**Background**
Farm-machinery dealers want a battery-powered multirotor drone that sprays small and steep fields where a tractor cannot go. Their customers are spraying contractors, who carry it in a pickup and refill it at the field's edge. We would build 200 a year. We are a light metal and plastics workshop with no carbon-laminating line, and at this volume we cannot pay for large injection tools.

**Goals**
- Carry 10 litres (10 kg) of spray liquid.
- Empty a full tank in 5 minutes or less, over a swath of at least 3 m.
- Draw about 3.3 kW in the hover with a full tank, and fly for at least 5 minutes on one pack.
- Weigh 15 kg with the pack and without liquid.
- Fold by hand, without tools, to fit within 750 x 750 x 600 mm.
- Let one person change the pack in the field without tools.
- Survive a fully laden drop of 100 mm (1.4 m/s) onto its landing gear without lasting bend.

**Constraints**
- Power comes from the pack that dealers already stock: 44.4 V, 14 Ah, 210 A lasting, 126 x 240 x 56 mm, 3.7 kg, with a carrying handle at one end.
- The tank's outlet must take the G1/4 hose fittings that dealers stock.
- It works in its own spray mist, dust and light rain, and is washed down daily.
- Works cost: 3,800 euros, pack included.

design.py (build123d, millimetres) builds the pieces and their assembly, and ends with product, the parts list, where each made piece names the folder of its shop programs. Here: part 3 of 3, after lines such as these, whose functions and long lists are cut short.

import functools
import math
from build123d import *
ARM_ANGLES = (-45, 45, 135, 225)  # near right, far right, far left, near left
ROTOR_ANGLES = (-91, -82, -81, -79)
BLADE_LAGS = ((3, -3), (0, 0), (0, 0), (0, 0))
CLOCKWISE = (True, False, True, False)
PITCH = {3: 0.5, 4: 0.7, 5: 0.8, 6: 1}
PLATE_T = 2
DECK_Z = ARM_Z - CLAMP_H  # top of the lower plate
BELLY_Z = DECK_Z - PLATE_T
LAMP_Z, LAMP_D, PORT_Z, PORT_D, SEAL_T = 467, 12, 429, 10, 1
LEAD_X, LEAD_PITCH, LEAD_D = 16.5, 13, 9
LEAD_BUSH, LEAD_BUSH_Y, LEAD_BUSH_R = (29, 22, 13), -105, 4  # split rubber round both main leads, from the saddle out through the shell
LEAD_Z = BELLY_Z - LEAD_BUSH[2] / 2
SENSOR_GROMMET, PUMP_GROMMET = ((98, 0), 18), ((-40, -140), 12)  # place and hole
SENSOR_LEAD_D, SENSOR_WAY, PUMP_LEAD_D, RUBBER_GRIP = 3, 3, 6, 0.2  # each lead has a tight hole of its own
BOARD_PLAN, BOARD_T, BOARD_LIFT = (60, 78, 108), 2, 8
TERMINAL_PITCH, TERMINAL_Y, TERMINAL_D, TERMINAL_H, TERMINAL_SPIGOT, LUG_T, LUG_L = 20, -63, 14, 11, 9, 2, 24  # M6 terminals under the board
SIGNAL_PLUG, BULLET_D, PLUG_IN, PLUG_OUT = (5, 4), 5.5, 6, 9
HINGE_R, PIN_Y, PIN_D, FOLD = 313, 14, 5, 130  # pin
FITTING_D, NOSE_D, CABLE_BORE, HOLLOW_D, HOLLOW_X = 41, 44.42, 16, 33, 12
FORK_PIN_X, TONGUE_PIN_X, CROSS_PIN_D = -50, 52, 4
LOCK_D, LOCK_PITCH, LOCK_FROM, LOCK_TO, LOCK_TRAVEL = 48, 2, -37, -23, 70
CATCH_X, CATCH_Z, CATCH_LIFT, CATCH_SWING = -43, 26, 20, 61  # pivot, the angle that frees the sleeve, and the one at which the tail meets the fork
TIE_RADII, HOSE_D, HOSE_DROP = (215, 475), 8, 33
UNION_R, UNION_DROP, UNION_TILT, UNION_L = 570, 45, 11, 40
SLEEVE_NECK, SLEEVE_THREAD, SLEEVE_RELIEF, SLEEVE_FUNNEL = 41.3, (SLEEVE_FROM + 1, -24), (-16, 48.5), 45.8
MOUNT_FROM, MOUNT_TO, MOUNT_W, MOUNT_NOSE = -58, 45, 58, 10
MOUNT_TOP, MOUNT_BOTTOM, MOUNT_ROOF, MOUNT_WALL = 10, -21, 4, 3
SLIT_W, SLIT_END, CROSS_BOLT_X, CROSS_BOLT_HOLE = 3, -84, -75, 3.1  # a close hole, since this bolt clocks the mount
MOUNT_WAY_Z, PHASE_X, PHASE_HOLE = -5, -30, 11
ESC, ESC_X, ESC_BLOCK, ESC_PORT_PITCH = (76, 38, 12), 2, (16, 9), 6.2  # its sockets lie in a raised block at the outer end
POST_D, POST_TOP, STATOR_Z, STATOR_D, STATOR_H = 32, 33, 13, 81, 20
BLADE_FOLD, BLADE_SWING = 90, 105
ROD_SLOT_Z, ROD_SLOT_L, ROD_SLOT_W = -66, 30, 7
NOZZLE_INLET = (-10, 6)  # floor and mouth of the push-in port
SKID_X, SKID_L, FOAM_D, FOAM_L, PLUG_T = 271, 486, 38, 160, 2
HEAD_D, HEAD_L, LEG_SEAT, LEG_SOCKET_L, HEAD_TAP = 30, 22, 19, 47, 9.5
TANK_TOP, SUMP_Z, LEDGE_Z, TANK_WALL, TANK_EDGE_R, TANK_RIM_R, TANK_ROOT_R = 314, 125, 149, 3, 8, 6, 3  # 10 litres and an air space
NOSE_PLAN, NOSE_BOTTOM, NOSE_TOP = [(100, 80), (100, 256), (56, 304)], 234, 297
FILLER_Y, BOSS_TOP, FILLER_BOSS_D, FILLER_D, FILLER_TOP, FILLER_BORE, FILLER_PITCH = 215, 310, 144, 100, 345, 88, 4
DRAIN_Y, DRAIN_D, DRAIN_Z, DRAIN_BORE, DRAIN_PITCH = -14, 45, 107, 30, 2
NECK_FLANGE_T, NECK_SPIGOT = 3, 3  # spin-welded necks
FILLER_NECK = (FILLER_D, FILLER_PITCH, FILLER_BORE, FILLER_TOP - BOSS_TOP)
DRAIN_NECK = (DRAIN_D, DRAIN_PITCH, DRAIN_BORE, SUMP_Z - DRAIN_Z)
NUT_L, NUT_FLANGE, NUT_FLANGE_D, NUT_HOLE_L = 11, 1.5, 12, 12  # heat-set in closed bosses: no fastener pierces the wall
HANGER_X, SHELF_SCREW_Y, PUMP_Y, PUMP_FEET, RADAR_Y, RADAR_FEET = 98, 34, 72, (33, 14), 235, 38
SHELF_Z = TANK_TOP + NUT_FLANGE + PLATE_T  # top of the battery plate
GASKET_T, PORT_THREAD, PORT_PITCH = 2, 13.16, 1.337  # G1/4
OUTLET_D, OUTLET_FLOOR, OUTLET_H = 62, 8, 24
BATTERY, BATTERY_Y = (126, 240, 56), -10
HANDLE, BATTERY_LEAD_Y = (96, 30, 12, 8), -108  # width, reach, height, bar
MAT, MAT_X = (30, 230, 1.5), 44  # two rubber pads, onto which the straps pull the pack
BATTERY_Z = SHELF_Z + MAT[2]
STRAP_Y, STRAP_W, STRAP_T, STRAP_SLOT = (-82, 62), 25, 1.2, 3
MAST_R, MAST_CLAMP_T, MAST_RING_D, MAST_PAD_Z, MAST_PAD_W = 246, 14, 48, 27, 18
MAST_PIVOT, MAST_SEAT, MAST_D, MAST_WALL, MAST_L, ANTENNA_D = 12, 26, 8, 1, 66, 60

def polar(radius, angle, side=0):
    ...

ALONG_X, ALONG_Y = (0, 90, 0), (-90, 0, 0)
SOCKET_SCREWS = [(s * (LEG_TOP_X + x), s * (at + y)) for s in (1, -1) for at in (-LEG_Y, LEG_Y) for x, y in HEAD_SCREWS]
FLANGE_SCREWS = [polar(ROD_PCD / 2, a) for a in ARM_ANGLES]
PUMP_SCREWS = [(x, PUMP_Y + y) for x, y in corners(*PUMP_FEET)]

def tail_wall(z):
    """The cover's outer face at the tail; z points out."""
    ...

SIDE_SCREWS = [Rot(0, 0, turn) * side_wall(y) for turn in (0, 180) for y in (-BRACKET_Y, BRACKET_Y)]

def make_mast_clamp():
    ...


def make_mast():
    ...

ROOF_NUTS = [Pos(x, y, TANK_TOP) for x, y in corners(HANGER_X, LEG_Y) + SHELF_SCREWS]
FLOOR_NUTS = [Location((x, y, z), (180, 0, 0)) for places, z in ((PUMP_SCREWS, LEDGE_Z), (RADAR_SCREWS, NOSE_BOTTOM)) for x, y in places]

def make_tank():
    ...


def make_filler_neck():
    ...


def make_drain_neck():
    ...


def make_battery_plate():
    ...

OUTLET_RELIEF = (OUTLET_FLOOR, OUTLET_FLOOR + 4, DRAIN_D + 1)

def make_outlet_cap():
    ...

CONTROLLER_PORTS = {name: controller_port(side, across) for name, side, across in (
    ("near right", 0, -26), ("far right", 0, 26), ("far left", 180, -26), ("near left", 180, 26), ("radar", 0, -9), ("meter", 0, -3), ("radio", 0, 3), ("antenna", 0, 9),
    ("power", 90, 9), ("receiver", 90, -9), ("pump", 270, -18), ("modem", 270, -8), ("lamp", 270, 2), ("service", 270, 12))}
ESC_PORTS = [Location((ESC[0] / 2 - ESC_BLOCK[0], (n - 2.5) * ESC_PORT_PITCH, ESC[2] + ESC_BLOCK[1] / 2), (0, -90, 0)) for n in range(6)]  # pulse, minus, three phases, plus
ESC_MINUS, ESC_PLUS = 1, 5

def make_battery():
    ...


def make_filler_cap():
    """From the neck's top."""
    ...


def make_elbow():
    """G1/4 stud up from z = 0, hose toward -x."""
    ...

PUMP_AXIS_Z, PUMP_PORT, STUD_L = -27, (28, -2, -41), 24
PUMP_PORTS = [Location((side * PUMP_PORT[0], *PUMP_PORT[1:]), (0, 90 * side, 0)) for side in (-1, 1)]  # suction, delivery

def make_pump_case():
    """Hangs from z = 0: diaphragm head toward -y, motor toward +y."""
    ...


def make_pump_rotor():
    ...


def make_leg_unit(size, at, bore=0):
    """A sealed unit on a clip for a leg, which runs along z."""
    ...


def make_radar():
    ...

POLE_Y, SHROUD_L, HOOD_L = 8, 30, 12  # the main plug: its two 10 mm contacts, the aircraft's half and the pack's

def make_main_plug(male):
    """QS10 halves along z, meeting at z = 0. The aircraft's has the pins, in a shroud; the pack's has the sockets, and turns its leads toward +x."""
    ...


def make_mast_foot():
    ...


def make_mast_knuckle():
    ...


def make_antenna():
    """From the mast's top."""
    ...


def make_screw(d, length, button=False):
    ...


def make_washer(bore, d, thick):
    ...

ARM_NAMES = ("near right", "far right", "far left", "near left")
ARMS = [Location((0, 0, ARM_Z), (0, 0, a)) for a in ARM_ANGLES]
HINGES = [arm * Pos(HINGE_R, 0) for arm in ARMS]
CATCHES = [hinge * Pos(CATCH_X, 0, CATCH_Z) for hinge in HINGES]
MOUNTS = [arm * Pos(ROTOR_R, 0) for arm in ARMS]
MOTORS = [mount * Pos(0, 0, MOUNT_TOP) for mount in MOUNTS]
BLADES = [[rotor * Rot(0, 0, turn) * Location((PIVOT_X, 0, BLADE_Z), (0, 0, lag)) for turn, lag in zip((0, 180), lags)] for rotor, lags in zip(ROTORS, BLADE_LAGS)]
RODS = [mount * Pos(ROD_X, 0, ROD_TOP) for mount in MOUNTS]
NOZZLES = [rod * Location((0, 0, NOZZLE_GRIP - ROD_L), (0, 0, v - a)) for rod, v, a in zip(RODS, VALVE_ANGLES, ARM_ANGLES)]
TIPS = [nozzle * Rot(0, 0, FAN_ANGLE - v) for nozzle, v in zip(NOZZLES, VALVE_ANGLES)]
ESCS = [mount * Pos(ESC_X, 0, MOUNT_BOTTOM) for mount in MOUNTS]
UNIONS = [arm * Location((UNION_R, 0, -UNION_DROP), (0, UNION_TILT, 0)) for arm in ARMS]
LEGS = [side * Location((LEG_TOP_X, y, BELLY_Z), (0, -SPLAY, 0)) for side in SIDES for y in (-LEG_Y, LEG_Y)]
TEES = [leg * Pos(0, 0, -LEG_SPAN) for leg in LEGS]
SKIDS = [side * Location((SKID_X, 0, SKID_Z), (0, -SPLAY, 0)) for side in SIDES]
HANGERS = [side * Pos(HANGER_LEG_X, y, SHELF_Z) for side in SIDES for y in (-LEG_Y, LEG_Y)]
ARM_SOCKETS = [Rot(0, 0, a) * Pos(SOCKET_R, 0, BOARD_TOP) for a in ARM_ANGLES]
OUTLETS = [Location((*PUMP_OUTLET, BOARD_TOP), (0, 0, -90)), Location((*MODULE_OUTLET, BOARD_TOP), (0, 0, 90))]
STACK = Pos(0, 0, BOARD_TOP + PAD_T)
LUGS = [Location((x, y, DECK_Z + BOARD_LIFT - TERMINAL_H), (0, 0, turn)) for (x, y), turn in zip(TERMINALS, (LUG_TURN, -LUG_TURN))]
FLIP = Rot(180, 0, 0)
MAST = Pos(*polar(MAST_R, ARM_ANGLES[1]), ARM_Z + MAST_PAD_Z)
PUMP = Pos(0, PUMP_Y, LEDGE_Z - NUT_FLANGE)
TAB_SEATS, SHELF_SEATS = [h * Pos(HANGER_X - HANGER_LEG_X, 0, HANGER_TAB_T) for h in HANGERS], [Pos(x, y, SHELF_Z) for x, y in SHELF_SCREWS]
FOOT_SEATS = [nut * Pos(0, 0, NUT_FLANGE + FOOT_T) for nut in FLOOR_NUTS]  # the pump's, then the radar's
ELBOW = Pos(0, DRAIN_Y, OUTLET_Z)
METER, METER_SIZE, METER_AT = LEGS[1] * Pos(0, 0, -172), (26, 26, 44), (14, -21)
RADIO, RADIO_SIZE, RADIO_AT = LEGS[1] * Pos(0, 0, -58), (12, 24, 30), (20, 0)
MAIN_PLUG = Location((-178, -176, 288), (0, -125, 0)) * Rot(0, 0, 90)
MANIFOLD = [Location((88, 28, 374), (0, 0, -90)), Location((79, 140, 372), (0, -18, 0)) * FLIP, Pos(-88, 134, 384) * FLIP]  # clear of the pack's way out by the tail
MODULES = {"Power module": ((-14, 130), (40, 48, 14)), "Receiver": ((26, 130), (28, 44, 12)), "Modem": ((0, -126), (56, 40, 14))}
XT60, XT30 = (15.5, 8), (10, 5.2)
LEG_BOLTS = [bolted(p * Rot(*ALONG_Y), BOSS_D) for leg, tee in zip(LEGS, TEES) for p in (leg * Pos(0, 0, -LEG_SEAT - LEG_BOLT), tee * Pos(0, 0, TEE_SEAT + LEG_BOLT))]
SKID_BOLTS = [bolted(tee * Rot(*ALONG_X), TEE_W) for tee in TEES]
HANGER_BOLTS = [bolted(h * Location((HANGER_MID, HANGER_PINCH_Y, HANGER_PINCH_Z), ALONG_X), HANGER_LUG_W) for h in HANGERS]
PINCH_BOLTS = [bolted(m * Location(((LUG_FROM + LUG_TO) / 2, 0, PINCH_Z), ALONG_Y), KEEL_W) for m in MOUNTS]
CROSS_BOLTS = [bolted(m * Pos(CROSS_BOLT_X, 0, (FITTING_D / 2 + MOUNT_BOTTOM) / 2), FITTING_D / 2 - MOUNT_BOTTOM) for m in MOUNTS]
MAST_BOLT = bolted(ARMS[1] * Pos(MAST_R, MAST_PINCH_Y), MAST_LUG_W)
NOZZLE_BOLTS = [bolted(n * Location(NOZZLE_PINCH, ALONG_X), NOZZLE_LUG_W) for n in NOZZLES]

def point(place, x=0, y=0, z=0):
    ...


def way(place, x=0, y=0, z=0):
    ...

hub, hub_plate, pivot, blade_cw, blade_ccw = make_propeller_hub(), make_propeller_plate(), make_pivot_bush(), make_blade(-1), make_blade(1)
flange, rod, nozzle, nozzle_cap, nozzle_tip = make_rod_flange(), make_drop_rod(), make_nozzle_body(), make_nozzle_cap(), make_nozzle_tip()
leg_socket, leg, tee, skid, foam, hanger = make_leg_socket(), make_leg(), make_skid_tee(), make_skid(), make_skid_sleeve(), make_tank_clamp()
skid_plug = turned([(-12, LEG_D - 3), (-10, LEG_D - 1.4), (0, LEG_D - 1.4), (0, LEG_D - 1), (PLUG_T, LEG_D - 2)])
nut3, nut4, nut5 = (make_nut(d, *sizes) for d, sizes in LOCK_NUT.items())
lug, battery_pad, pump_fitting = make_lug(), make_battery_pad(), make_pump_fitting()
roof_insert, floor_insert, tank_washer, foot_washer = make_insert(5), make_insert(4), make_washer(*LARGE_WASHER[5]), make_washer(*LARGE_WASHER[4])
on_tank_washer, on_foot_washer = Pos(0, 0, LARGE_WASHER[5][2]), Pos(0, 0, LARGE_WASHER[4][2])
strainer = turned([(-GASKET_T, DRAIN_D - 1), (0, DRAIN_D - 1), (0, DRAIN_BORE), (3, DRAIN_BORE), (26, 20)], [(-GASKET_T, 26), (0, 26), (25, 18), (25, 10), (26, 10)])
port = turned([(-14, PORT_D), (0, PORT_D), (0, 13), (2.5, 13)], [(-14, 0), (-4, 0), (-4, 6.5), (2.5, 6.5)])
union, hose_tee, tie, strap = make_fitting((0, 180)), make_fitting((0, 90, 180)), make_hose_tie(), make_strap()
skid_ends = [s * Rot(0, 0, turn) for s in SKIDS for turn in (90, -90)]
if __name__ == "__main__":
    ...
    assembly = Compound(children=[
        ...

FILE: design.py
        *[b * blade_cw for pair, cw in zip(BLADES, CLOCKWISE) if cw for b in pair],  # Blade CW
        *[b * blade_ccw for pair, cw in zip(BLADES, CLOCKWISE) if not cw for b in pair],  # Blade CCW
        *[r * flange for r in RODS],  # Rod flange
        *[r * Pos(x, y) * FLIP * make_screw(3, 8) for r in RODS for x, y in FLANGE_SCREWS],  # Flange screw
        *[r * rod for r in RODS],  # Drop rod
        *[n * nozzle for n in NOZZLES],  # Nozzle body
        *[n * nozzle_cap for n in NOZZLES],  # Nozzle cap
        *[t * nozzle_tip for t in TIPS],  # Nozzle tip
        *[head * make_screw(3, 16) for head, _ in NOZZLE_BOLTS],  # Nozzle screw
        *[nut * nut3 for _, nut in NOZZLE_BOLTS],  # Nozzle nut
        *[p * leg_socket for p in LEGS],  # Leg socket
        *[Pos(x, y, DECK_Z) * make_screw(4, 10) for x, y in SOCKET_SCREWS],  # Leg socket screw
        *[p * Pos(0, 0, -LEG_SEAT) * Rot(0, 0, 90) * Rot(*ALONG_X) * leg for p in LEGS],  # Leg
        *[head * make_screw(4, 35, True) for head, _ in LEG_BOLTS],  # Leg bolt
        *[nut * nut4 for _, nut in LEG_BOLTS],  # Leg nut
        *[t * tee for t in TEES],  # Skid tee
        *[s * Rot(0, 0, 90) * Rot(90, 0, 0) * Pos(-SKID_L / 2, 0) * skid for s in SKIDS],  # Skid
        *[head * make_screw(4, 35, True) for head, _ in SKID_BOLTS],  # Skid bolt
        *[nut * nut4 for _, nut in SKID_BOLTS],  # Skid nut
        *[e * Pos(SKID_L / 2 + PLUG_T - FOAM_L, 0) * foam for e in skid_ends],  # Skid sleeve
        *[e * Location((SKID_L / 2, 0, 0), ALONG_X) * skid_plug for e in skid_ends],  # Skid plug
        *[h * hanger for h in HANGERS],  # Tank clamp
        *[head * make_screw(4, 20) for head, _ in HANGER_BOLTS],  # Tank clamp screw
        *[nut * nut4 for _, nut in HANGER_BOLTS],  # Tank clamp nut
        Pos() * make_tank(),  # Tank-1
        *[place * roof_insert for place in ROOF_NUTS],  # Tank insert
        *[place * floor_insert for place in FLOOR_NUTS],  # Floor insert
        Pos(0, 0, SHELF_Z - PLATE_T) * make_battery_plate(),  # Battery plate-1
        *[seat * tank_washer for seat in TAB_SEATS + SHELF_SEATS],  # Tank washer
        *[seat * on_tank_washer * make_screw(5, 20, True) for seat in TAB_SEATS],  # Tank screw
        *[seat * on_tank_washer * make_screw(5, 12, True) for seat in SHELF_SEATS],  # Plate screw
        *[Pos(x, BATTERY_Y, SHELF_Z) * battery_pad for x in (-MAT_X, MAT_X)],  # Battery pad
        Pos(0, FILLER_Y, BOSS_TOP) * make_filler_neck(),  # Filler neck-1
        Pos(0, DRAIN_Y, SUMP_Z) * FLIP * make_drain_neck(),  # Drain neck-1
        Pos(0, FILLER_Y, FILLER_TOP) * make_filler_cap(),  # Filler cap-1
        Pos(0, FILLER_Y, FILLER_TOP) * make_washer(FILLER_BORE, FILLER_D + 2, GASKET_T),  # Filler gasket-1
        Pos(0, DRAIN_Y, DRAIN_Z) * strainer,  # Strainer-1
        ELBOW * make_outlet_cap(),  # Outlet cap-1
        ELBOW * make_elbow(),  # Outlet elbow-1
        PUMP * make_pump_case(),  # Pump case-1
        PUMP * Location((0, 0, PUMP_AXIS_Z), ALONG_Y) * make_pump_rotor(),  # Pump rotor-1
        *[seat * foot_washer for seat in FOOT_SEATS],  # Foot washer
        *[seat * on_foot_washer * make_screw(4, 10) for seat in FOOT_SEATS[:len(PUMP_SCREWS)]],  # Pump screw
        *[PUMP * port * pump_fitting for port in PUMP_PORTS],  # Pump fitting
        Pos(0, RADAR_Y, NOSE_BOTTOM - NUT_FLANGE) * make_radar(),  # Radar-1
        *[seat * on_foot_washer * make_screw(4, 10) for seat in FOOT_SEATS[len(PUMP_SCREWS):]],  # Radar screw
        METER * make_leg_unit(METER_SIZE, METER_AT, 8.2),  # Flow meter-1
        RADIO * make_leg_unit(RADIO_SIZE, RADIO_AT),  # Data radio-1
        *[m * hose_tee for m in MANIFOLD],  # Hose tee
        Pos(0, BATTERY_Y, BATTERY_Z) * make_battery(),  # Battery-1
        *[Pos(0, y, SHELF_Z - PLATE_T) * strap for y in STRAP_Y],  # Battery strap
        MAIN_PLUG * make_main_plug(True),  # Main plug-1
        MAIN_PLUG * make_main_plug(False),  # Battery plug-1
        ARMS[1] * Pos(MAST_R, 0) * make_mast_clamp(),  # Mast clamp-1
        MAST_BOLT[0] * make_screw(3, 20),  # Mast clamp screw-1
        MAST_BOLT[1] * nut3,  # Mast clamp nut-1
        MAST * make_mast_foot(),  # Mast foot-1
        MAST * make_mast_knuckle(),  # Mast knuckle-1
        MAST * Location((0, 0, MAST_SEAT), (0, -90, 0)) * make_mast(),  # Mast-1
        MAST * Pos(0, 0, MAST_SEAT + MAST_L) * make_antenna(),  # Antenna-1
    ])

    # ------------------------------------------------------------ pieces
    ALLOY, SATIN, MILKY = "aluminium 6061-T6", "#1b1c1e plastic", "#e9e8df plastic"

    def made(name, material=ALLOY, finish="#18191b anodised", **more):
        return {name: {"folder": name.lower().replace(" ", "_"), "material": material, "finish": finish, **more}}

    def bought(name, what, finish, material, grams, **more):
        return {name: {"bought": what, "finish": finish, "material": material, "grams": grams, **more}}

    def thread(male, d, pitch, start, end):
        return {"male": male, "d": d, "pitch": pitch, "from": list(start), "to": list(end)}

    NOZZLE_UNIT = "spray nozzle with clamp collar, push-in inlet, drip valve, round-hole quarter-turn cap and 110-015 fan tip"
    MOTOR_UNIT = "frameless brushless outrunner motor 8120, 36 slots, 42 poles, 100 rpm/V, 44.4 V 2900 W"
    PUMP_UNIT, MAST_UNIT = "diaphragm pump with brushless motor 48 V 60 W, 5 L/min, 3.5 bar, G1/4 ports, IP67", "folding antenna foot with torque hinge"

    standard = {
        "ISO7380 M3x5": ["Post screw"], "ISO7380 M3x6": ["Board screw"], "ISO7380 M3x8": ["Bracket screw", "Cover screw", "Shell screw", "Saddle screw"], "ISO7380 M3x10": ["Lid screw"],
        "ISO7380 M4x10": ["Clamp foot screw"], "ISO7380 M4x12": ["Hub screw"], "ISO7380 M4x35": ["Leg bolt", "Skid bolt"], "ISO7380 M5x10": ["Shaft screw"],
        "ISO7380 M5x12": ["Plate screw"], "ISO7380 M5x20": ["Tank screw"], "ISO7380 M6x12": ["Terminal screw"], "ISO4762 M3x8": ["Flange screw"], "ISO4762 M3x16": ["Nozzle screw"],
        "ISO4762 M3x20": ["Pinch screw", "Mast clamp screw"], "ISO4762 M3x50": ["Mount bolt"],
        "ISO4762 M4x10": ["Motor screw", "Leg socket screw", "Pump screw", "Radar screw"], "ISO4762 M4x20": ["Tank clamp screw"], "ISO4762 M4x40": ["Clamp screw"],
        "ISO4762 M5x25": ["Blade bolt"], "ISO10511 M3": ["Pinch nut", "Mount nut", "Mast clamp nut", "Nozzle nut"],
        "ISO10511 M4": ["Leg nut", "Skid nut", "Tank clamp nut"], "ISO7040 M5": ["Blade nut"], "CLINCH M3": ["Clinch nut"], "DIN137 M10": ["Wave washer"],
        "ISO2338 4x14": ["Arm key", "Catch pin"], "ISO2338 4x40": ["Fork pin", "Tongue pin"], "ORING 42x1.5": ["Sleeve O-ring"], "BEARING 6901": ["Bearing outer ring", "Bearing inner ring"]}
    pieces = {name: {"bought": size} for size, names in standard.items() for name in names}
    # Fasteners are stainless, and blackened except on the propellers. Every screw without a lock nut is set with thread locker.
    # Torques: pinch bolts M3 0.6 and M4 1 N m, pump and radar screws 1 N m, tank, plate and shaft screws 2 N m, arm clamps 2.2 N m, terminal screws 4 N m, blade bolts 6 N m.
    # The lock sleeves are hard anodised, and run greased. Each bell is balanced with its magnet ring, and the blades are bought in matched pairs.
    for name, piece in pieces.items():
        if piece["bought"].startswith(("ISO", "CLINCH")):
            piece |= {"material": "stainless steel 304", "finish": "stainless steel" if name in ("Hub screw", "Terminal screw") else "#26272a paint"}
    pieces["Blade bolt"] |= {"material": "alloy steel 42CrMo4", "finish": "zinc steel"}  # class 12.9, zinc flake
    for name in ("Lower plate", "Upper plate", "Arm clamp", "Inner tube", "Outer tube", "Hinge tongue", "Motor mount", "Finned lid", "Motor base", "Motor bell",
                 "Propeller hub", "Propeller plate", "Rod flange", "Drop rod", "Leg socket", "Skid tee", "Tank clamp", "Battery plate", "Mast clamp", "Mast", "Sleeve catch"):
        pieces |= made(name)
    for entry in (
        made("Hinge fork", threads=[thread(True, LOCK_D, LOCK_PITCH, (LOCK_FROM, 0, 0), (LOCK_TO, 0, 0))]),
        made("Lock sleeve", threads=[thread(False, LOCK_D, LOCK_PITCH, (SLEEVE_THREAD[0], 0, 0), (SLEEVE_THREAD[1], 0, 0))]),
        made("Cover bracket", finish="aluminium"), made("Lead saddle", finish="aluminium"), made("Bearing spacer", finish="aluminium"), made("Motor shaft", "stainless steel 303", "stainless steel"),
        made("Cover", "ASA", "#f1f1f3 plastic"), made("Lower shell", "ASA", "#f1f1f3 plastic"), made("Arm ring", "rubber EPDM", "black rubber"),
        made("Skid sleeve", "foam", "#22262e plastic"), made("Damping pad", "foam", "dark grey plastic"), made("Power board", "FR4", "black plastic"),
        made("Leg", "aluminium 7075-T6"), made("Skid", "aluminium 7075-T6"), made("Pivot bush", "stainless steel 303", "stainless steel"),
        made("Deck gasket", "foam", "black plastic"), made("Battery pad", "rubber EPDM", "black rubber"), made("Tank", "HDPE", MILKY),
        *[made(name, "HDPE", MILKY, threads=[thread(True, d, pitch, (0, 0, height), (0, 0, NECK_FLANGE_T + 1.5 * pitch))])
          for name, (d, pitch, _, height) in (("Filler neck", FILLER_NECK), ("Drain neck", DRAIN_NECK))],
        made("Outlet cap", "acetal (POM)", "#efeee6 plastic", threads=[thread(False, DRAIN_D, DRAIN_PITCH, (0, 0, OUTLET_H), (0, 0, OUTLET_RELIEF[1]))]),
        bought("Stator", MOTOR_UNIT, "copper", "steel", 320),
        bought("Magnet ring", MOTOR_UNIT, "#141516 paint", "steel", 120),
        bought("Speed controller", "potted brushless speed controller 50.4 V 80 A, with supply current limit and sockets", "dark grey plastic", "aluminium", 80),
        bought("Blade CW", "folding propeller blade 30 x 9 inch, clockwise", SATIN, "carbon-filled nylon", 70),
        bought("Blade CCW", "folding propeller blade 30 x 9 inch, anticlockwise", SATIN, "carbon-filled nylon", 70),
        bought("Hinge pin", "ISO 8734 hardened stainless dowel 5 x 28", "stainless steel", "stainless steel 420", 4),
        bought("Blade washer", "nylon shim washer 10.2 x 20 x 1", "white plastic", "PA6", 0.3),
        bought("Preload washer", "bearing preload wave washer for a 24 mm bore, 3 free, 60 N at 1.5", "stainless steel", "stainless spring steel 301", 0.5),
        bought("Catch spring", "torsion spring 0.03 N m for a 4 mm pin, one leg under the catch's tail and one on the fork", "stainless steel", "stainless spring steel 301", 0.3),
        bought("Shaft washer", "DIN 7349 heavy washer 5.3 x 15 x 2", "stainless steel", "stainless steel", 2.4),
        bought("Nozzle body", NOZZLE_UNIT, SATIN, "PA6-GF30", 26), bought("Nozzle cap", NOZZLE_UNIT, "#f6cf0a plastic", "PA6", 7), bought("Nozzle tip", NOZZLE_UNIT, "#12854a plastic", "acetal", 2),
        bought("Hose union", "push-in reducing union 8 to 6 mm", SATIN, "PBT", 6), bought("Hose tee", "push-in tee 8 mm", SATIN, "PBT", 9),
        bought("Inner hose tie", "double-loop cable tie 4.8 mm", SATIN, "PA6", 1, flexible=True), bought("Outer hose tie", "double-loop cable tie 4.8 mm", SATIN, "PA6", 1, flexible=True),
        bought("Outlet elbow", "push-in elbow G1/4 to 8 mm, with sealing ring", SATIN, "PBT", 22, threads=[thread(True, PORT_THREAD, PORT_PITCH, (0, 0, 0), (0, 0, 7))]),
        bought("Strainer", "50 mesh strainer with EPDM gasket rim", "dark grey plastic", "rubber EPDM", 6),
        bought("Filler cap", "vented tank cap 100 x 4", "#ecebe6 plastic", "PP", 85, threads=[thread(False, FILLER_D, FILLER_PITCH, (0, 0, -31), (0, 0, 0))]),
        bought("Filler gasket", "flat EPDM cap gasket 102 x 88 x 2", "black rubber", "rubber EPDM", 5),
        *[bought(name, f"blind knurled heat-set insert M{size}, flanged", "stainless steel", "stainless steel 316", 4.5,
                 threads=[thread(False, size, PITCH[size], (0, 0, NUT_FLANGE), (0, 0, NUT_FLANGE - NUT_L))]) for name, size in (("Tank insert", 5), ("Floor insert", 4))],
        bought("Tank washer", "DIN 7349 heavy washer 5.3 x 15 x 2", "#26272a paint", "stainless steel 304", 2.4),
        bought("Foot washer", "ISO 7093 large washer 4.3 x 12 x 1", "#26272a paint", "stainless steel 304", 0.8),
        bought("Pump case", PUMP_UNIT, SATIN, "PA6-GF30", 290, threads=[thread(False, PORT_THREAD, PORT_PITCH, point(port), point(port, z=-9)) for port in PUMP_PORTS]),
        bought("Pump rotor", PUMP_UNIT, "steel", "steel", 100),
        bought("Pump fitting", "push-in stud fitting G1/4 to 8 mm, with sealing ring", "#efeee6 plastic", "acetal", 6, threads=[thread(True, PORT_THREAD, PORT_PITCH, (0, 0, 0), (0, 0, -7))]),
        bought("Flow meter", "pulse flow meter 0.2 to 6 L/min, 5 V, on a tube clip", SATIN, "acetal", 35),
        bought("Data radio", "data link radio 5 V 1 W, on a tube clip", SATIN, "PA6", 22), bought("Radar", "terrain radar 24 GHz 12 V 1.5 W, IP67", SATIN, "PC", 85),
        bought("Battery", "lithium polymer pack 12S 44.4 V 14 Ah 15C with handle, protection board and thermistor", "#d9dadb plastic", "lithium polymer", 3700),
        bought("Battery strap", "hook-and-loop battery strap 25 mm", "black plastic", "fabric", 10, flexible=True),
        bought("Main plug", "QS10 plug, shrouded pins, 180 A lasting and 300 A peak", SATIN, "PA6", 28),
        bought("Battery plug", "QS10 anti-spark socket, angled, 180 A lasting and 300 A peak", "#e08a1e plastic", "PA6", 24),
        bought("Main terminal", "tinned solder terminal M6, 250 A", "zinc steel", "brass", 12, threads=[thread(False, 6, PITCH[6], (0, 0, -TERMINAL_H), (0, 0, 1))]),
        bought("Ring lug", "sleeved crimp ring lug M6 for 6 AWG", "black plastic", "copper", 7),
        bought("Bullet plug", "insulated 4 mm bullet plug 70 A", "#f0b414 plastic", "brass", 1.2),
        *[bought(name, "keyed signal plug", "white plastic", "PA6", 0.3) for name in ("Signal plug", "Pulse plug")],
        bought("Arm socket", "XT60 board socket 60 A", "#f0b414 plastic", "PA6", 4), bought("Arm plug", "XT60 angled plug 60 A", "#f0b414 plastic", "PA6", 4),
        bought("Outlet socket", "XT30 board socket 15 A", "#f0b414 plastic", "PA6", 1), bought("Outlet plug", "XT30 angled plug 15 A", "#f0b414 plastic", "PA6", 1),
        bought("Flight controller", "crop-spraying flight controller 5 V 5 W", "#2a2b2e paint", "aluminium", 87),
        bought("Power module", "power module 50.4 V to 5 V 3 A and 12 V 1 A", "#2a2b2e paint", "aluminium", 41),
        bought("Receiver", "2.4 GHz receiver 5 V 0.5 W", "dark grey plastic", "ABS", 14), bought("Modem", "4G modem 5 V 2 W", "dark grey plastic", "ABS", 30),
        bought("Antenna", "satellite antenna with compass 5 V 0.5 W", "#f1f1ee plastic", "ABS", 40),
        bought("Mast foot", MAST_UNIT, "#18191b paint", "aluminium", 8, threads=[thread(True, 4, PITCH[4], (0, 0, 0), (0, 0, -5.5))]),
        bought("Mast knuckle", MAST_UNIT, "#18191b paint", "aluminium", 4),
        bought("Status lamp", "panel status lamp M12, 5 V 0.5 W", "black plastic", "PC", 6, threads=[thread(True, LAMP_D, 1, (0, 0, 0), (0, 0, -14))]),
        bought("Lamp nut", "panel nut M12 x 1", "black plastic", "PA6", 1, threads=[thread(False, LAMP_D, 1, (0, 0, 0), (0, 0, 2.5))]),
        bought("Service socket", "sealed panel data socket M10", "#303236 plastic", "PA6", 5, threads=[thread(True, PORT_D, 0.75, (0, 0, 0), (0, 0, -14))]),
        bought("Socket nut", "panel nut M10 x 0.75", "black plastic", "PA6", 1, threads=[thread(False, PORT_D, 0.75, (0, 0, 0), (0, 0, 2.5))]),
        bought("Board post", "hexagon spacer M3 x 8, tapped through", "brass", "brass", 1.3, threads=[thread(False, 3, PITCH[3], (0, 0, 0), (0, 0, BOARD_LIFT))]),
        bought("Cover washer", "EPDM sealing washer 3 x 7 x 1", "black rubber", "rubber EPDM", 0.1),
        bought("Lamp seal", "EPDM sealing washer 12 x 16 x 1", "black rubber", "rubber EPDM", 0.1),
        bought("Socket seal", "EPDM sealing washer 10 x 13 x 1", "black rubber", "rubber EPDM", 0.1),
        bought("Phase bush", "slit ribbed nylon cable bush for an 11 mm hole", SATIN, "PA6", 0.3), bought("Cable bush", "ribbed nylon cable bush for a 16 mm hole", SATIN, "PA6", 0.6),
        bought("Grommet", "slit rubber grommet for an 18 mm hole and four 3 mm leads", "black rubber", "rubber EPDM", 2),
        bought("Pump grommet", "slit rubber grommet for a 12 mm hole and a 6 mm lead", "black rubber", "rubber EPDM", 1),
        bought("Lead bush", "split rubber grommet for two 9 mm leads", "black rubber", "rubber EPDM", 6),
        bought("Skid plug", "rubber tube plug 20 mm", "#34363a plastic", "rubber EPDM", 3),
    ):
        pieces |= entry

    def one(name, k=0):
        return f"{name}-{k + 1}"

    def some(name, count, k=0):
        """The k-th run of count copies."""
        return [one(name, k * count + n) for n in range(count)]

    def each(k, *names):
        return [one(name, k) for name in names]

    def blade(k, n):
        return one("Blade CW" if CLOCKWISE[k] else "Blade CCW", k // 2 * 2 + n)

    def put(copies, source=None, travel=60, **more):
        step = {"put": [copies] if isinstance(copies, str) else copies, **more}
        return step | {"from": list(source), "travel": travel} if source else step

    def group(name, *steps):
        return {"group": name, "steps": list(steps)}

    def fasten(screw, nut, places):
        return [put(screw, way(places[0], z=1)), put(nut, way(places[1], z=1), 12)]

    ABOVE, BELOW, TAIL = (0, 0, 1), (0, 0, -1), (0, -1, 0)

    # ------------------------------------------------------------ bodies, joints and joins
    bodies = {"frame": ["Lower plate-1"], "pump rotor": ["Pump rotor-1"], "filler cap": ["Filler cap-1", "Filler gasket-1"], "mast": ["Mast knuckle-1", "Mast-1", "Antenna-1"]}
    joints, stops, drives, joins, stowed = [], [], [], [], []
    for k, at in enumerate(ARM_NAMES):
        bodies[f"{at} arm"] = [*each(k, "Hinge tongue", "Tongue pin", "Sleeve O-ring", "Outer tube", "Outer hose tie", "Hose union", "Motor mount", "Pinch screw", "Pinch nut",
                                     "Mount bolt", "Mount nut", "Phase bush", "Finned lid", "Speed controller", "Motor base", "Stator", "Rod flange", "Drop rod", "Nozzle body", "Nozzle cap", "Nozzle tip",
                                     "Nozzle screw", "Nozzle nut", "Pulse plug", "Preload washer"), *some("Bullet plug", 5, k),
                               *some("Cable bush", 3, k)[1:], *some("Lid screw", 4, k), *some("Motor screw", 4, k), *some("Flange screw", 4, k), *some("Bearing outer ring", 2, k)]
        bodies[f"{at} sleeve"] = [one("Lock sleeve", k)]
        bodies[f"{at} catch"] = [one("Sleeve catch", k)]
        bodies[f"{at} rotor"] = [*each(k, "Bearing spacer", "Motor shaft", "Shaft washer", "Shaft screw", "Motor bell", "Magnet ring", "Propeller hub", "Propeller plate"),
                                 *some("Bearing inner ring", 2, k), *some("Hub screw", 4, k), *some("Blade washer", 4, k),
                                 *[copy for name in ("Pivot bush", "Blade bolt", "Blade nut", "Wave washer") for copy in some(name, 2, k)]]
        stow = {f"{at} catch": CATCH_LIFT, f"{at} lock": 360 * LOCK_TRAVEL / LOCK_PITCH, f"{at} rotor": (ARM_ANGLES[k] + 90 - ROTOR_ANGLES[k]) % 360,
                f"{at} blade 1": BLADE_FOLD - BLADE_LAGS[k][0], f"{at} blade 2": -BLADE_FOLD - BLADE_LAGS[k][1]}
        stowed.append(stow)
        joints += [
            {"name": f"{at} fold", "type": "hinge", "on": "frame", "moves": f"{at} arm", "at": point(HINGES[k], y=PIN_Y), "axis": ABOVE, "range": [0, FOLD], "after": stow},
            {"name": f"{at} lock", "type": "screw", "on": f"{at} arm", "moves": f"{at} sleeve", "at": point(HINGES[k]), "axis": way(ARMS[k], x=1), "pitch": LOCK_PITCH,
             "range": [0, stow[f"{at} lock"]], "comes_out": True, "after": {f"{at} catch": CATCH_LIFT}},
            {"name": f"{at} catch", "type": "hinge", "on": "frame", "moves": f"{at} catch", "at": point(CATCHES[k]), "axis": way(ARMS[k], y=-1), "range": [0, CATCH_SWING],
             "holds_by": each(k, "Catch spring", "Sleeve catch")},
            {"name": f"{at} rotor", "type": "hinge", "on": f"{at} arm", "moves": f"{at} rotor", "at": point(MOTORS[k]), "axis": ABOVE}]
        stops += [{"joint": f"{at} fold", "at": angle, "between": each(k, "Hinge tongue", "Hinge fork")} for angle in (0, FOLD)]
        for n in (0, 1):
            bodies[f"{at} blade {n + 1}"] = [blade(k, n)]
            joints.append({"name": f"{at} blade {n + 1}", "type": "hinge", "on": f"{at} rotor", "moves": f"{at} blade {n + 1}", "at": point(BLADES[k][n]), "axis": ABOVE,
                           "range": [end - BLADE_LAGS[k][n] for end in (-BLADE_SWING, BLADE_SWING)],
                           "holds_by": [one("Blade washer", 4 * k + 2 * n + 1), blade(k, n)]})
        # 100 rpm/V gives 0.095 N m an ampere: 31 A lasting, 67 A peak, 4400 rpm at 44.4 V
        drives.append({"joint": f"{at} rotor", "by": each(k, "Stator", "Magnet ring"), "rated": 3, "peak": 6.4, "speed": 4400 * 6, "brake": False})
        joins += [[*each(k, a, b), how] for a, b, how in (
            ("Inner tube", "Hinge fork", "glue"), ("Fork pin", "Hinge fork", "press"), ("Hinge pin", "Hinge fork", "press"), ("Catch pin", "Hinge fork", "press"), ("Outer tube", "Hinge tongue", "glue"),
            ("Tongue pin", "Hinge tongue", "press"), ("Arm ring", "Inner tube", "press"), ("Motor mount", "Outer tube", "clamp"), ("Speed controller", "Finned lid", "glue"),
            ("Stator", "Motor base", "glue"), ("Magnet ring", "Motor bell", "glue"), ("Motor shaft", "Motor bell", "press"), ("Drop rod", "Rod flange", "glue"),
            ("Nozzle body", "Drop rod", "clamp"), ("Phase bush", "Motor mount", "press"), ("Inner hose tie", "Inner tube", "tie"), ("Outer hose tie", "Outer tube", "tie"), ("Tank clamp", "Leg", "clamp"),
            ("Arm plug", "Arm socket", "press"), ("Pulse plug", "Speed controller", "press"))]
        joins += [[ring, one("Motor base", k), how] for ring, how in zip(some("Bearing outer ring", 2, k), ("press", "glue"))]
        joins += [[plug, one("Speed controller", k), "press"] for plug in some("Bullet plug", 5, k)]
        joins += [[bush, one("Propeller hub", k), "press"] for bush in some("Pivot bush", 2, k)] + [[one("Arm key", k), one("Arm clamp", 2 * k), "press"]]
        joins += [[bush, seat, "press"] for bush, seat in zip(some("Cable bush", 3, k), each(k, "Hinge fork", "Hinge tongue", "Motor mount"))]
        joins += [[collar, one("Inner tube", k), "clamp"] for collar in some("Arm clamp", 2, k)]
        joins += [[one(name, k), one("Skid", k // 2), "press"] for name in ("Skid sleeve", "Skid plug")]
        joins += [[one("Arm socket", k), "Power board-1", "solder"], [one("Clinch nut", k), "Lower plate-1", "press"]]
    for k in (0, 1):
        joins += [[one("Outlet socket", k), "Power board-1", "solder"], [*each(k, "Outlet plug", "Outlet socket"), "press"], [one("Main terminal", k), "Power board-1", "solder"],
                  [one("Battery pad", k), "Battery plate-1", "glue"], *[[one("Battery strap", k), held, "tie"] for held in ("Battery plate-1", "Battery-1")]]
    joins += [[nut, "Tank-1", "press"] for nut in some("Tank insert", len(ROOF_NUTS)) + some("Floor insert", len(FLOOR_NUTS))] + [[one(name), "Lower plate-1", "glue"] for name in MODULES]
    joins += [["Damping pad-1", "Power board-1", "glue"], ["Flight controller-1", "Damping pad-1", "glue"], ["Mast clamp-1", "Hinge fork-2", "clamp"],
              ["Mast-1", "Mast knuckle-1", "glue"], ["Antenna-1", "Mast-1", "glue"], ["Flow meter-1", "Leg-2", "clamp"], ["Data radio-1", "Leg-2", "clamp"],
              ["Battery plug-1", "Main plug-1", "press"], ["Filler neck-1", "Tank-1", "weld"], ["Drain neck-1", "Tank-1", "weld"],
              ["Filler gasket-1", "Filler cap-1", "press"], ["Deck gasket-1", "Lower plate-1", "glue"],
              ["Grommet-1", "Lower plate-1", "snap"], ["Pump grommet-1", "Lower plate-1", "snap"]]
    joins += [[plug, "Flight controller-1", "press"] for plug in some("Signal plug", len(CONTROLLER_PORTS))]
    joints += [
        {"name": "pump", "type": "hinge", "on": "frame", "moves": "pump rotor", "at": point(PUMP, z=PUMP_AXIS_Z), "axis": (0, 1, 0)},
        {"name": "filler cap", "type": "screw", "on": "frame", "moves": "filler cap", "at": (0, FILLER_Y, FILLER_TOP), "axis": ABOVE, "pitch": FILLER_PITCH, "range": [0, 2880], "comes_out": True},
        {"name": "mast", "type": "hinge", "on": "frame", "moves": "mast", "at": point(MAST, z=MAST_PIVOT), "axis": (1, 0, 0), "range": [0, 90], "holds_by": ["Mast foot-1", "Mast knuckle-1"]}]
    # 60 W at 3000 rpm; four 110-015 tips take 2.4 of its 5 litres a minute, at 3 bar
    drives.append({"joint": "pump", "by": ["Pump case-1", "Pump rotor-1"], "rated": 0.16, "peak": 0.3, "speed": 3000 * 6, "brake": False})

    # ------------------------------------------------------------ order of assembly
    def arm_steps(k):
        out, back, at = way(ARMS[k], x=1), way(ARMS[k], x=-1), ARM_NAMES[k]
        rings = [each(2 * k + n, "Bearing outer ring", "Bearing inner ring") for n in (0, 1)]
        fork_bush, tongue_bush, mount_bush = some("Cable bush", 3, k)
        steps = [
            group(f"{at} bell", put(one("Motor bell", k)), put(one("Motor shaft", k), ABOVE), put(one("Magnet ring", k), BELOW)),
            group(f"{at} motor", put(one("Motor base", k)), put(rings[0], BELOW), put(one("Bearing spacer", k), ABOVE), put(one("Preload washer", k), ABOVE), put(rings[1], ABOVE),
                  put(one("Stator", k), ABOVE), put(f"@{at} bell", ABOVE), put(one("Shaft washer", k), BELOW), put(one("Shaft screw", k), BELOW)),
            group(f"{at} mount", put(one("Motor mount", k)), put(mount_bush, back)),
            group(f"{at} lid", put(one("Finned lid", k)), put(one("Speed controller", k), ABOVE), put([one("Pulse plug", k), *some("Bullet plug", 5, k)], back, 15)),
            group(f"{at} arm", put(one("Hinge fork", k)), put(fork_bush, back, 80), put(one("Inner tube", k), back), put(one("Fork pin", k), ABOVE),
                  *([put("Mast clamp-1", back, 200), *fasten("Mast clamp screw-1", "Mast clamp nut-1", MAST_BOLT)] if k == 1 else []),
                  put(one("Arm ring", k), back, 100), put(one("Hinge tongue", k), out), put(one("Hinge pin", k), ABOVE), put(tongue_bush, out, 80), put(one("Outer tube", k), out),
                  put(one("Tongue pin", k), ABOVE), put(one("Sleeve O-ring", k), out, 300), put(one("Lock sleeve", k), out, 360),
                  put(one("Sleeve catch", k), ABOVE), put(one("Catch spring", k), ABOVE), put(one("Catch pin", k), way(ARMS[k], y=1)), put(f"@{at} mount", out),
                  *fasten(one("Mount bolt", k), one("Mount nut", k), CROSS_BOLTS[k]), *fasten(one("Pinch screw", k), one("Pinch nut", k), PINCH_BOLTS[k]),
                  put(f"@{at} motor", ABOVE), put(some("Motor screw", 4, k), BELOW), put(one("Phase bush", k), BELOW),
                  put(f"@{at} lid", BELOW), put(some("Lid screw", 4, k), BELOW),
                  put(one("Rod flange", k), BELOW), put(some("Flange screw", 4, k), BELOW), put(one("Drop rod", k), BELOW),
                  put(each(k, "Nozzle body", "Nozzle cap", "Nozzle tip"), BELOW), *fasten(one("Nozzle screw", k), one("Nozzle nut", k), NOZZLE_BOLTS[k])),
            put(f"@{at} arm", out, 100)]
        return steps

    def propeller_steps(k):
        """The bushes centre washers and blades as they are stacked."""
        name, washers = f"{ARM_NAMES[k]} propeller", some("Blade washer", 4, k)
        stack = (some("Pivot bush", 2, k), washers[::2], [blade(k, 0), blade(k, 1)], washers[1::2], some("Wave washer", 2, k), one("Propeller plate", k), some("Blade bolt", 2, k))
        return [group(name, put(one("Propeller hub", k)), *[put(layer, ABOVE) for layer in stack], put(some("Blade nut", 2, k), BELOW)),
                put(f"@{name}", ABOVE), put(some("Hub screw", 4, k), ABOVE)]

    def leg_steps(side):
        up, down, legs = way(SKIDS[side], z=1), way(SKIDS[side], z=-1), (2 * side, 2 * side + 1)
        ends = [way(SKIDS[side], y=s) for s in (1, -1)]
        steps = []
        for k in legs:
            steps += [put(one("Tank clamp", k), ABOVE), put(one("Tank washer", k), ABOVE), put(one("Tank screw", k), ABOVE), put(one("Leg", k), down, 400),
                      *fasten(one("Tank clamp screw", k), one("Tank clamp nut", k), HANGER_BOLTS[k])]
        steps += [put("Flow meter-1", down, 300), put("Data radio-1", up, 100)] if side == 0 else []
        for k in legs:
            steps += [put(one("Leg socket", k), up), put(one("Skid tee", k), down)]
            steps += [s for n in (2 * k, 2 * k + 1) for s in fasten(one("Leg bolt", n), one("Leg nut", n), LEG_BOLTS[n])]
        steps.append(put(one("Skid", side), TAIL, 500))
        for k, end in zip(legs, ends):
            steps += [*fasten(one("Skid bolt", k), one("Skid nut", k), SKID_BOLTS[k]), put(one("Skid plug", k), end), put(one("Skid sleeve", k), end, 180)]
        return steps

    # The tank screws and the clamps' pinch screws are tightened once the deck is on the legs, so that the clamps settle about their studs where the legs stand.
    # Leads and hoses are drawn only: each arm's loom is drawn in from the hub, small plugs first, before the mount goes on
    order = [
        put("Tank-1"), put(some("Tank insert", len(ROOF_NUTS)), ABOVE), put(some("Floor insert", len(FLOOR_NUTS)), BELOW),
        put("Filler neck-1", ABOVE), put("Drain neck-1", BELOW), put("Strainer-1", BELOW), put("Outlet cap-1", BELOW),
        put("Outlet elbow-1", BELOW), put(["Pump case-1", "Pump rotor-1"], BELOW),
        *[put(some("Foot washer", 2, n), (side, 0, 0)) for n, side in enumerate((1, -1))], put(some("Pump screw", 4), BELOW),
        *[put(one("Pump fitting", n), way(port, z=1), 20) for n, port in enumerate(PUMP_PORTS)], put("Radar-1", BELOW), put(some("Foot washer", 2, 2), BELOW), put(some("Radar screw", 2), BELOW),
        group("filler cap", put("Filler cap-1"), put("Filler gasket-1", BELOW)), put("@filler cap", ABOVE), put("Battery plate-1", ABOVE),
        put(some("Tank washer", 4, 1), ABOVE), put(some("Plate screw", 4) + some("Battery pad", 2), ABOVE), *leg_steps(0), *leg_steps(1),
        group("board", put("Power board-1"), put(some("Arm socket", 4) + some("Outlet socket", 2), ABOVE), put(some("Main terminal", 2), BELOW),
              put("Damping pad-1", ABOVE), put("Flight controller-1", ABOVE)),
        *[group(f"{at} clamp", put(one("Arm clamp", 2 * k)), put(one("Arm key", k), BELOW)) for k, at in enumerate(ARM_NAMES)],
        group("deck", put("Lower plate-1"), put(some("Clinch nut", 4), ABOVE), put(["Grommet-1", "Pump grommet-1", "Deck gasket-1"], ABOVE),
              *[put(f"@{at} clamp", ABOVE) for at in ARM_NAMES], put(some("Arm clamp", 8)[1::2], ABOVE), put(some("Clamp foot screw", 16), BELOW),
              put(some("Cover bracket", 4), ABOVE), put(some("Bracket screw", 8), BELOW), put(some("Board post", 6), ABOVE), put(some("Post screw", 6), BELOW),
              put("@board", ABOVE), put(some("Board screw", 6), ABOVE), put([one(name) for name in MODULES], ABOVE),
              put(some("Ring lug", 2), BELOW), put(some("Terminal screw", 2), BELOW), put("Lead bush-1", BELOW),
              put("Lead saddle-1", BELOW), put(some("Saddle screw", 2), ABOVE), put("Lower shell-1", BELOW), put(some("Shell screw", 4), BELOW)),
        put("@deck", ABOVE), put(some("Leg socket screw", 16), ABOVE), *[step for k in range(4) for step in arm_steps(k)],
        *[put(one("Signal plug", n), way(port, z=1), PLUG_IN + 1) for n, port in enumerate(CONTROLLER_PORTS.values())],
        put("Upper plate-1", ABOVE), put(some("Clamp screw", 16), ABOVE), put(some("Arm plug", 4) + some("Outlet plug", 2), ABOVE),
        put(["Mast foot-1", "Mast knuckle-1"], ABOVE), put("Mast-1", ABOVE), put("Antenna-1", ABOVE),
        put(some("Inner hose tie", 4) + some("Outer hose tie", 4), in_place="tied"), put(some("Hose union", 4), BELOW),
        group("cover", put("Cover-1"), put("Lamp seal-1", TAIL), put("Socket seal-1", TAIL), put("Status lamp-1", way(tail_wall(LAMP_Z), z=1)), put("Lamp nut-1", way(tail_wall(LAMP_Z), z=-1), 20),
              put("Service socket-1", way(tail_wall(PORT_Z), z=1)), put("Socket nut-1", way(tail_wall(PORT_Z), z=-1), 20)),
        put("@cover", ABOVE, 120), *[put(name, way(place, z=1)) for k, place in enumerate(SIDE_SCREWS) for name in each(k, "Cover washer", "Cover screw")],
        *[step for k in range(4) for step in propeller_steps(k)],
        put("Hose tee-1", TAIL, 250), put(["Hose tee-2", "Hose tee-3"], (0, 1, 0)),
        put("Battery-1", TAIL, 320), put(some("Battery strap", 2), in_place="tied"), put("Main plug-1", TAIL), put("Battery plug-1", way(MAIN_PLUG, z=1), 30)]

    # ------------------------------------------------------------ cables and hoses
    # Rails
    #   44.4 V (50.4 full), 74 A in the hover with a full tank, 210 A at most: battery (210 A lasting), QS10 plug (180 A lasting, 300 A peak), 6 AWG main leads,
    #   M6 terminals, power board. The pack's protection board opens only on a short, and the rail has no fuse to blow in flight.
    #   Pulling the plug cuts every drive; the handset disarms them.
    #   44.4 V to each rotor: XT60 socket (60 A), 12 AWG leads in a braided loom, 80 A speed controller, three 12 AWG phase leads (67 A peak) to the stator.
    #   Each speed controller is set to draw 52 A at most, which gives the rotor's full 120 N; the peak torque is for speeding up below that power.
    #   44.4 V, 1.4 A to the pump: 5 A fuse, XT30 outlet, pump lead. Its driver is built in, and its speed signal joins the lead at the plug.
    #   44.4 V, 0.5 A to the power module: 5 A fuse, XT30 outlet. It gives 5 V 3 A and 12 V 1 A to the flight controller, and reports the pack's voltage.
    #   5 V from the flight controller, each on a lead of its own: receiver, modem, data radio, antenna with compass, flow meter, status lamp, service socket.
    #   12 V from the flight controller: radar. A pulse lead runs to each speed controller. There are no brakes, encoders or fans.
    cables, WORLD = [], Pos()
    RED, BLACK, WHITE, HOSE = "red rubber", "black rubber", "light grey plastic", "clear"

    def at(body, place, spot, heading):
        return [body, point(place, *spot), way(place, *Vector(heading).normalized())]

    def fixed(*stations, place=WORLD, body="frame"):
        return [at(body, place, spot, heading) for spot, heading in stations]

    def cable(d, finish, *stations):
        cables.append({"d": d, "finish": finish, "through": list(stations)})

    X, Y, Z, LESS_X, LESS_Y, LESS_Z = (1, 0, 0), (0, 1, 0), (0, 0, 1), (-1, 0, 0), (0, -1, 0), (0, 0, -1)
    HOOD_Z, PORT_L = 23, UNION_L / 2 - 8  # a hose ends inside its port
    WIRE_D, SIGNAL_D, LOOM_D, COIL_R, COIL_PITCH, TWIST_R = 4.2, 2.2, 10, 10, 120, 81

    def plugged(name, heading=Z):
        """At the back of a plug on the flight controller."""
        return at("frame", STACK * CONTROLLER_PORTS[name], (0, 0, PLUG_OUT), heading)

    def coil(start, quarters):
        twist = 2 * math.pi * COIL_R / COIL_PITCH
        return [((start + n * COIL_PITCH / 4, *polar(COIL_R, 90 * quarter)), (1, *polar(twist, 90 * quarter + 90))) for n, quarter in enumerate(quarters)]

    # The loom lies coiled in both tubes and passes beside the cross pins. The full fold draws 26 of its 40 mm of slack, and the coils spring back as the arm opens.
    INNER_RUN = [((98, 0, -6), X), *coil(143, range(4)), ((HINGE_R + FORK_PIN_X, 8.5, -4), (1, 0, 0.2)), ((HINGE_R - HOLLOW_X, 0, 0), X)]
    OUTER_RUN = [((HINGE_R + HOLLOW_X, 0, 0), X), ((HINGE_R + TONGUE_PIN_X, 8.5, 4), (1, 0, 0.2)), *coil(395, range(1, 7)), ((580, 0, MOUNT_WAY_Z), X)]
    for k, name in enumerate(ARM_NAMES):
        arm, outer_arm, side = ARMS[k], f"{name} arm", (1, -1)[k % 2]

        def down_the_arm(y, z):
            return [*fixed(*INNER_RUN, place=arm * Pos(0, y, z)), *fixed(*OUTER_RUN, place=arm * Pos(0, y, z), body=outer_arm)]

        def in_the_mount(y, z, n):
            """Beside the cross bolt, through the bush, and over the speed controller to its n-th socket."""
            stations = [((x, y, MOUNT_WAY_Z + z), X) for x in (CROSS_BOLT_X, MOUNT_FROM + MOUNT_WALL)] + [((PHASE_X + 8, ESC_PORTS[n].position.Y, MOUNT_WAY_Z + z), X)]
            return [*fixed(*stations, place=MOUNTS[k], body=outer_arm), at(outer_arm, ESCS[k] * ESC_PORTS[n], (0, 0, PLUG_OUT), LESS_Z)]

        cable(LOOM_D, BLACK, *down_the_arm(0, 0))
        # Plus leaves the XT60 on the arm's -y side and enters the speed controller on its +y side, so the pair takes half a twist before the tube.
        for y, n, finish in ((1, ESC_PLUS, RED), (-1, ESC_MINUS, BLACK)):
            cable(WIRE_D, finish, at("frame", ARM_SOCKETS[k], (XT60[1] / 2, -3.6 * y, HOOD_Z), X), at("frame", arm, (TWIST_R, 0, -2.6 * y * side - 1), (1, 0.25 * y, -0.5)),
                  *down_the_arm(2.2 * y, -1), *in_the_mount(4.3 * y, -1, n))
        cable(SIGNAL_D, WHITE, plugged(name), at("frame", arm, (62, 15 * side, 0), X), *down_the_arm(0, 2.6), *in_the_mount(-4, 3, 0))
        for n, angle in ((2, 240), (3, 0), (4, 120)):
            x, y = polar(2.5, angle)
            cable(WIRE_D, BLACK, at(outer_arm, ESCS[k] * ESC_PORTS[n], (0, 0, PLUG_OUT), Z),
                  *fixed(((PHASE_X + x + 12.5, 2 * y, MOUNT_BOTTOM + ESC[2] + 2.5), LESS_X), *[((PHASE_X + x, y, MOUNT_TOP + z), Z) for z in (-MOUNT_ROOF, STATOR_Z - 2)],
                         place=MOUNTS[k], body=outer_arm))
        start = ([at("frame", MANIFOLD[0], (PORT_L, 0, 0), X), at("frame", WORLD, (90, -80, 382), LESS_Y)], [at("frame", MANIFOLD[1], (PORT_L, 0, 0), X)],
                 [at("frame", MANIFOLD[2], (-PORT_L, 0, 0), LESS_X)], [at("frame", MANIFOLD[2], (0, PORT_L, 0), Y), at("frame", WORLD, (-88, -80, 386), LESS_Y)])[k]
        cable(HOSE_D, HOSE, *start, at("frame", arm, (TIE_RADII[0], 0, -HOSE_DROP), X), at("frame", arm, (HINGE_R - 40, 0, -HOSE_DROP - 2), X),
              at(outer_arm, arm, (HINGE_R + 70, 0, -HOSE_DROP - 2), X), at(outer_arm, arm, (TIE_RADII[1], 0, -HOSE_DROP), X), at(outer_arm, UNIONS[k], (-PORT_L, 0, 0), X))
        cable(6, HOSE, at(outer_arm, UNIONS[k], (PORT_L, 0, 0), X),
              *fixed(((-8, 0, ROD_SLOT_Z), (1, 0, -1.3)), ((0, 0, ROD_SLOT_Z - 30), LESS_Z), place=RODS[k], body=outer_arm),
              at(outer_arm, NOZZLES[k], (0, 0, NOZZLE_INLET[0]), LESS_Z))

    # Suction, delivery and manifold hoses
    cable(HOSE_D, HOSE, at("frame", ELBOW, (-30, 0, -22), LESS_X), *fixed(((-150, -6, 62), (-1, 0.1, 0)), ((-198, 32, 78), (0, 1, 0.6)), ((-140, 68, 98), (1, 0.1, 0.15))),
          at("frame", PUMP * PUMP_PORTS[0], (0, 0, STUD_L - 16), LESS_Z))
    meter_end = METER_SIZE[2] / 2 + 10
    cable(HOSE_D, HOSE, at("frame", PUMP * PUMP_PORTS[1], (0, 0, STUD_L - 16), Z), *fixed(((115, 58, 99), (1, -0.3, 0)), ((196, 38, 155), (0.6, 0, 1))), at("frame", METER, (*METER_AT, -meter_end), Z))
    cable(HOSE_D, HOSE, at("frame", METER, (*METER_AT, meter_end), Z), *fixed(((158, 32, 340), (-0.5, -0.1, 1))), at("frame", MANIFOLD[0], (0, PORT_L, 0), LESS_Y))
    cable(HOSE_D, HOSE, at("frame", MANIFOLD[0], (-PORT_L, 0, 0), LESS_X), at("frame", MANIFOLD[1], (0, PORT_L, 0), LESS_Y))
    cable(HOSE_D, HOSE, at("frame", MANIFOLD[1], (-PORT_L, 0, 0), LESS_X), at("frame", MANIFOLD[2], (PORT_L, 0, 0), LESS_X))

    # Main leads, from the board to the plug and on to the pack
    for lug_place, s in zip(LUGS, (-1, 1)):
        through_bush = [((LEAD_X + s * LEAD_PITCH / 2, LEAD_BUSH_Y + end * LEAD_BUSH[1] / 2, LEAD_Z), LESS_Y) for end in (1, -1)]
        cable(LEAD_D, BLACK, at("frame", lug_place, (0, -LUG_L, LEAD_Z - lug_place.position.Z), LESS_Y),
              *fixed(*through_bush, ((-32 + 2 * s, -172 - 2 * s, 373 + 5 * s), (-1, -0.2, -0.42))), at("frame", MAIN_PLUG, (0, -s * POLE_Y, -SHROUD_L), Z))
        cable(LEAD_D, BLACK, at("frame", MAIN_PLUG, (9, -s * POLE_Y, HOOD_L / 2), X),
              *fixed(((-166 - 4 * s, -124, 308 + 5 * s), (0.6, 0.5, 0.7)), ((-BATTERY[0] / 2, BATTERY_LEAD_Y, BATTERY_Z + BATTERY[2] / 2 + 6 * s), X)))

    # Pump lead
    cable(PUMP_LEAD_D, BLACK, at("frame", OUTLETS[0], (XT30[1] / 2, 0, HOOD_Z), X),
          *fixed(((-30, -112, 437), (-0.4, -1, -0.1)), *[((*PUMP_GROMMET[0], z), LESS_Z) for z in (DECK_Z + 2, BELLY_Z - 2)], ((-62, -138, 382), (-1, 0.15, 0)),
                 ((-134, -98, 366), (-1, 0.2, -0.7)), ((-170, -98, 262), (0.2, -0.1, -1)), ((-118, -108, 180), (1, 0, -1)),
                 ((-12, -74, 122), (1, 0.5, -0.1)), ((56, 10, 118), (0.15, 1, 0.05)), ((56, 100, 122), Y)), at("frame", PUMP, (23, 62, PUMP_AXIS_Z), LESS_X))
    cable(SIGNAL_D, WHITE, plugged("pump"), at("frame", OUTLETS[0], (-XT30[1] / 2, 0, HOOD_Z), X))

    # Sensor leads, out through their grommet
    def sensor_lead(name, sx, sy, *stations):
        x, y = SENSOR_GROMMET[0][0] + sx * SENSOR_WAY, SENSOR_GROMMET[0][1] + sy * SENSOR_WAY
        cable(SENSOR_LEAD_D, BLACK, plugged(name), *fixed(((x, y, DECK_Z + 4), LESS_Z), ((x, y, BELLY_Z - 3), LESS_Z)), *stations)

    sensor_lead("radio", 1, 1, *fixed(((135, 12, 372), (1, 0.4, -0.5))), at("frame", RADIO, (RADIO_AT[0], -RADIO_SIZE[1] / 2, 0), Y))
    sensor_lead("meter", 1, -1, *fixed(((182, 4, 280), (0.4, 0.1, -1))), at("frame", METER, (METER_AT[0], METER_AT[1] - METER_SIZE[1] / 2, 0), Y))
    sensor_lead("radar", -1, -1, *fixed(((106, 14, 350), (0.1, 1, -1)), ((112, 110, 330), (0, 1, -0.2)), ((108, 180, 240), (-0.2, 0.5, -1)),
                                        ((30, RADAR_Y - 18, NOSE_BOTTOM - 12), LESS_X)))
    sensor_lead("antenna", -1, 1, *fixed(((93, 40, 388), Y), ((98, 150, 394), (0.4, 1, 0.3)), ((130, 178, 440), (0.5, 0.1, 1))),
                *fixed(((-7, 0, 54), (0.15, 0, 1)), ((-9, 0, MAST_SEAT + MAST_L - 2), Z), place=MAST, body="mast"))

    # Inside the hub
    (module_x, module_y), module_size = MODULES["Power module"]
    (receiver_x, receiver_y), receiver_size = MODULES["Receiver"]
    (_, modem_y), modem_size = MODULES["Modem"]
    cable(4, RED, at("frame", OUTLETS[1], (XT30[1] / 2, 0, HOOD_Z), X), *fixed(((module_x + 8, module_y - 8, DECK_Z + module_size[2]), LESS_Z)))
    cable(3, WHITE, *fixed(((module_x - 8, module_y - 8, DECK_Z + module_size[2]), Z), ((-14, 80, 440), LESS_Y)), plugged("power", LESS_Z))
    cable(SIGNAL_D, WHITE, *fixed(((receiver_x, receiver_y - 8, DECK_Z + receiver_size[2]), Z), ((14, 80, 440), LESS_Y)), plugged("receiver", LESS_Z))
    cable(3, WHITE, *fixed(((-12, modem_y, DECK_Z + modem_size[2]), Z), ((-9, -85, 438), Y)), plugged("modem", LESS_Z))
    for name, x, z in (("lamp", 0, LAMP_Z), ("service", 8, PORT_Z)):
        cable(3, BLACK, at("frame", tail_wall(z), (0, 0, SEAL_T - 14), LESS_Z), *fixed(((x, -130, min(z, 446)), (0, 1, -0.1))), plugged(name, LESS_Z))

    spin = {f"{at} rotor": (-1 if cw else 1) * 2160 for at, cw in zip(ARM_NAMES, CLOCKWISE)}
    parked = {name: value + spin.get(name, 0) for stow in stowed for name, value in stow.items()}
    product = {
        "name": "Four-rotor 10 litre crop-spraying drone", "yearly": 200, "pieces": pieces, "bodies": bodies, "joins": joins, "joints": joints, "stops": stops, "drives": drives,
        "tools": [{"on": "Tank-1", "at": [0, 0, 235], "payload_kg": 10}], "balances": True, "cables": cables, "order": order,
        "carries": [{"on": ["Tank-1"], "newtons": 100}],
        "show": [{"move": spin | {"pump": 2880}, "seconds": 3, "steady": True},
                 {"move": {name: value for name, value in parked.items() if name.endswith(("rotor", "catch"))}, "seconds": 0.5},
                 {"move": {name: value for name, value in parked.items() if not name.endswith(("rotor", "catch"))}, "seconds": 1},
                 {"move": {f"{at} fold": FOLD for at in ARM_NAMES} | {"mast": 90}, "seconds": 1.5}],
        "spec": {"grams": 15000, "volts": 44.4, "watts": 3300, "size": [None, None, 570], "mates": [["Outlet cap-1", "G1/4"]],
                 "loads": [{"on": "Propeller hub-1", "newtons": 120, "way": ABOVE}],
                 "flows": [{"of": "water", "bar": 0.03, "in": [0, FILLER_Y, BOSS_TOP], "out": point(ELBOW, -25, 0, -22), "bore": 6}]},
    }
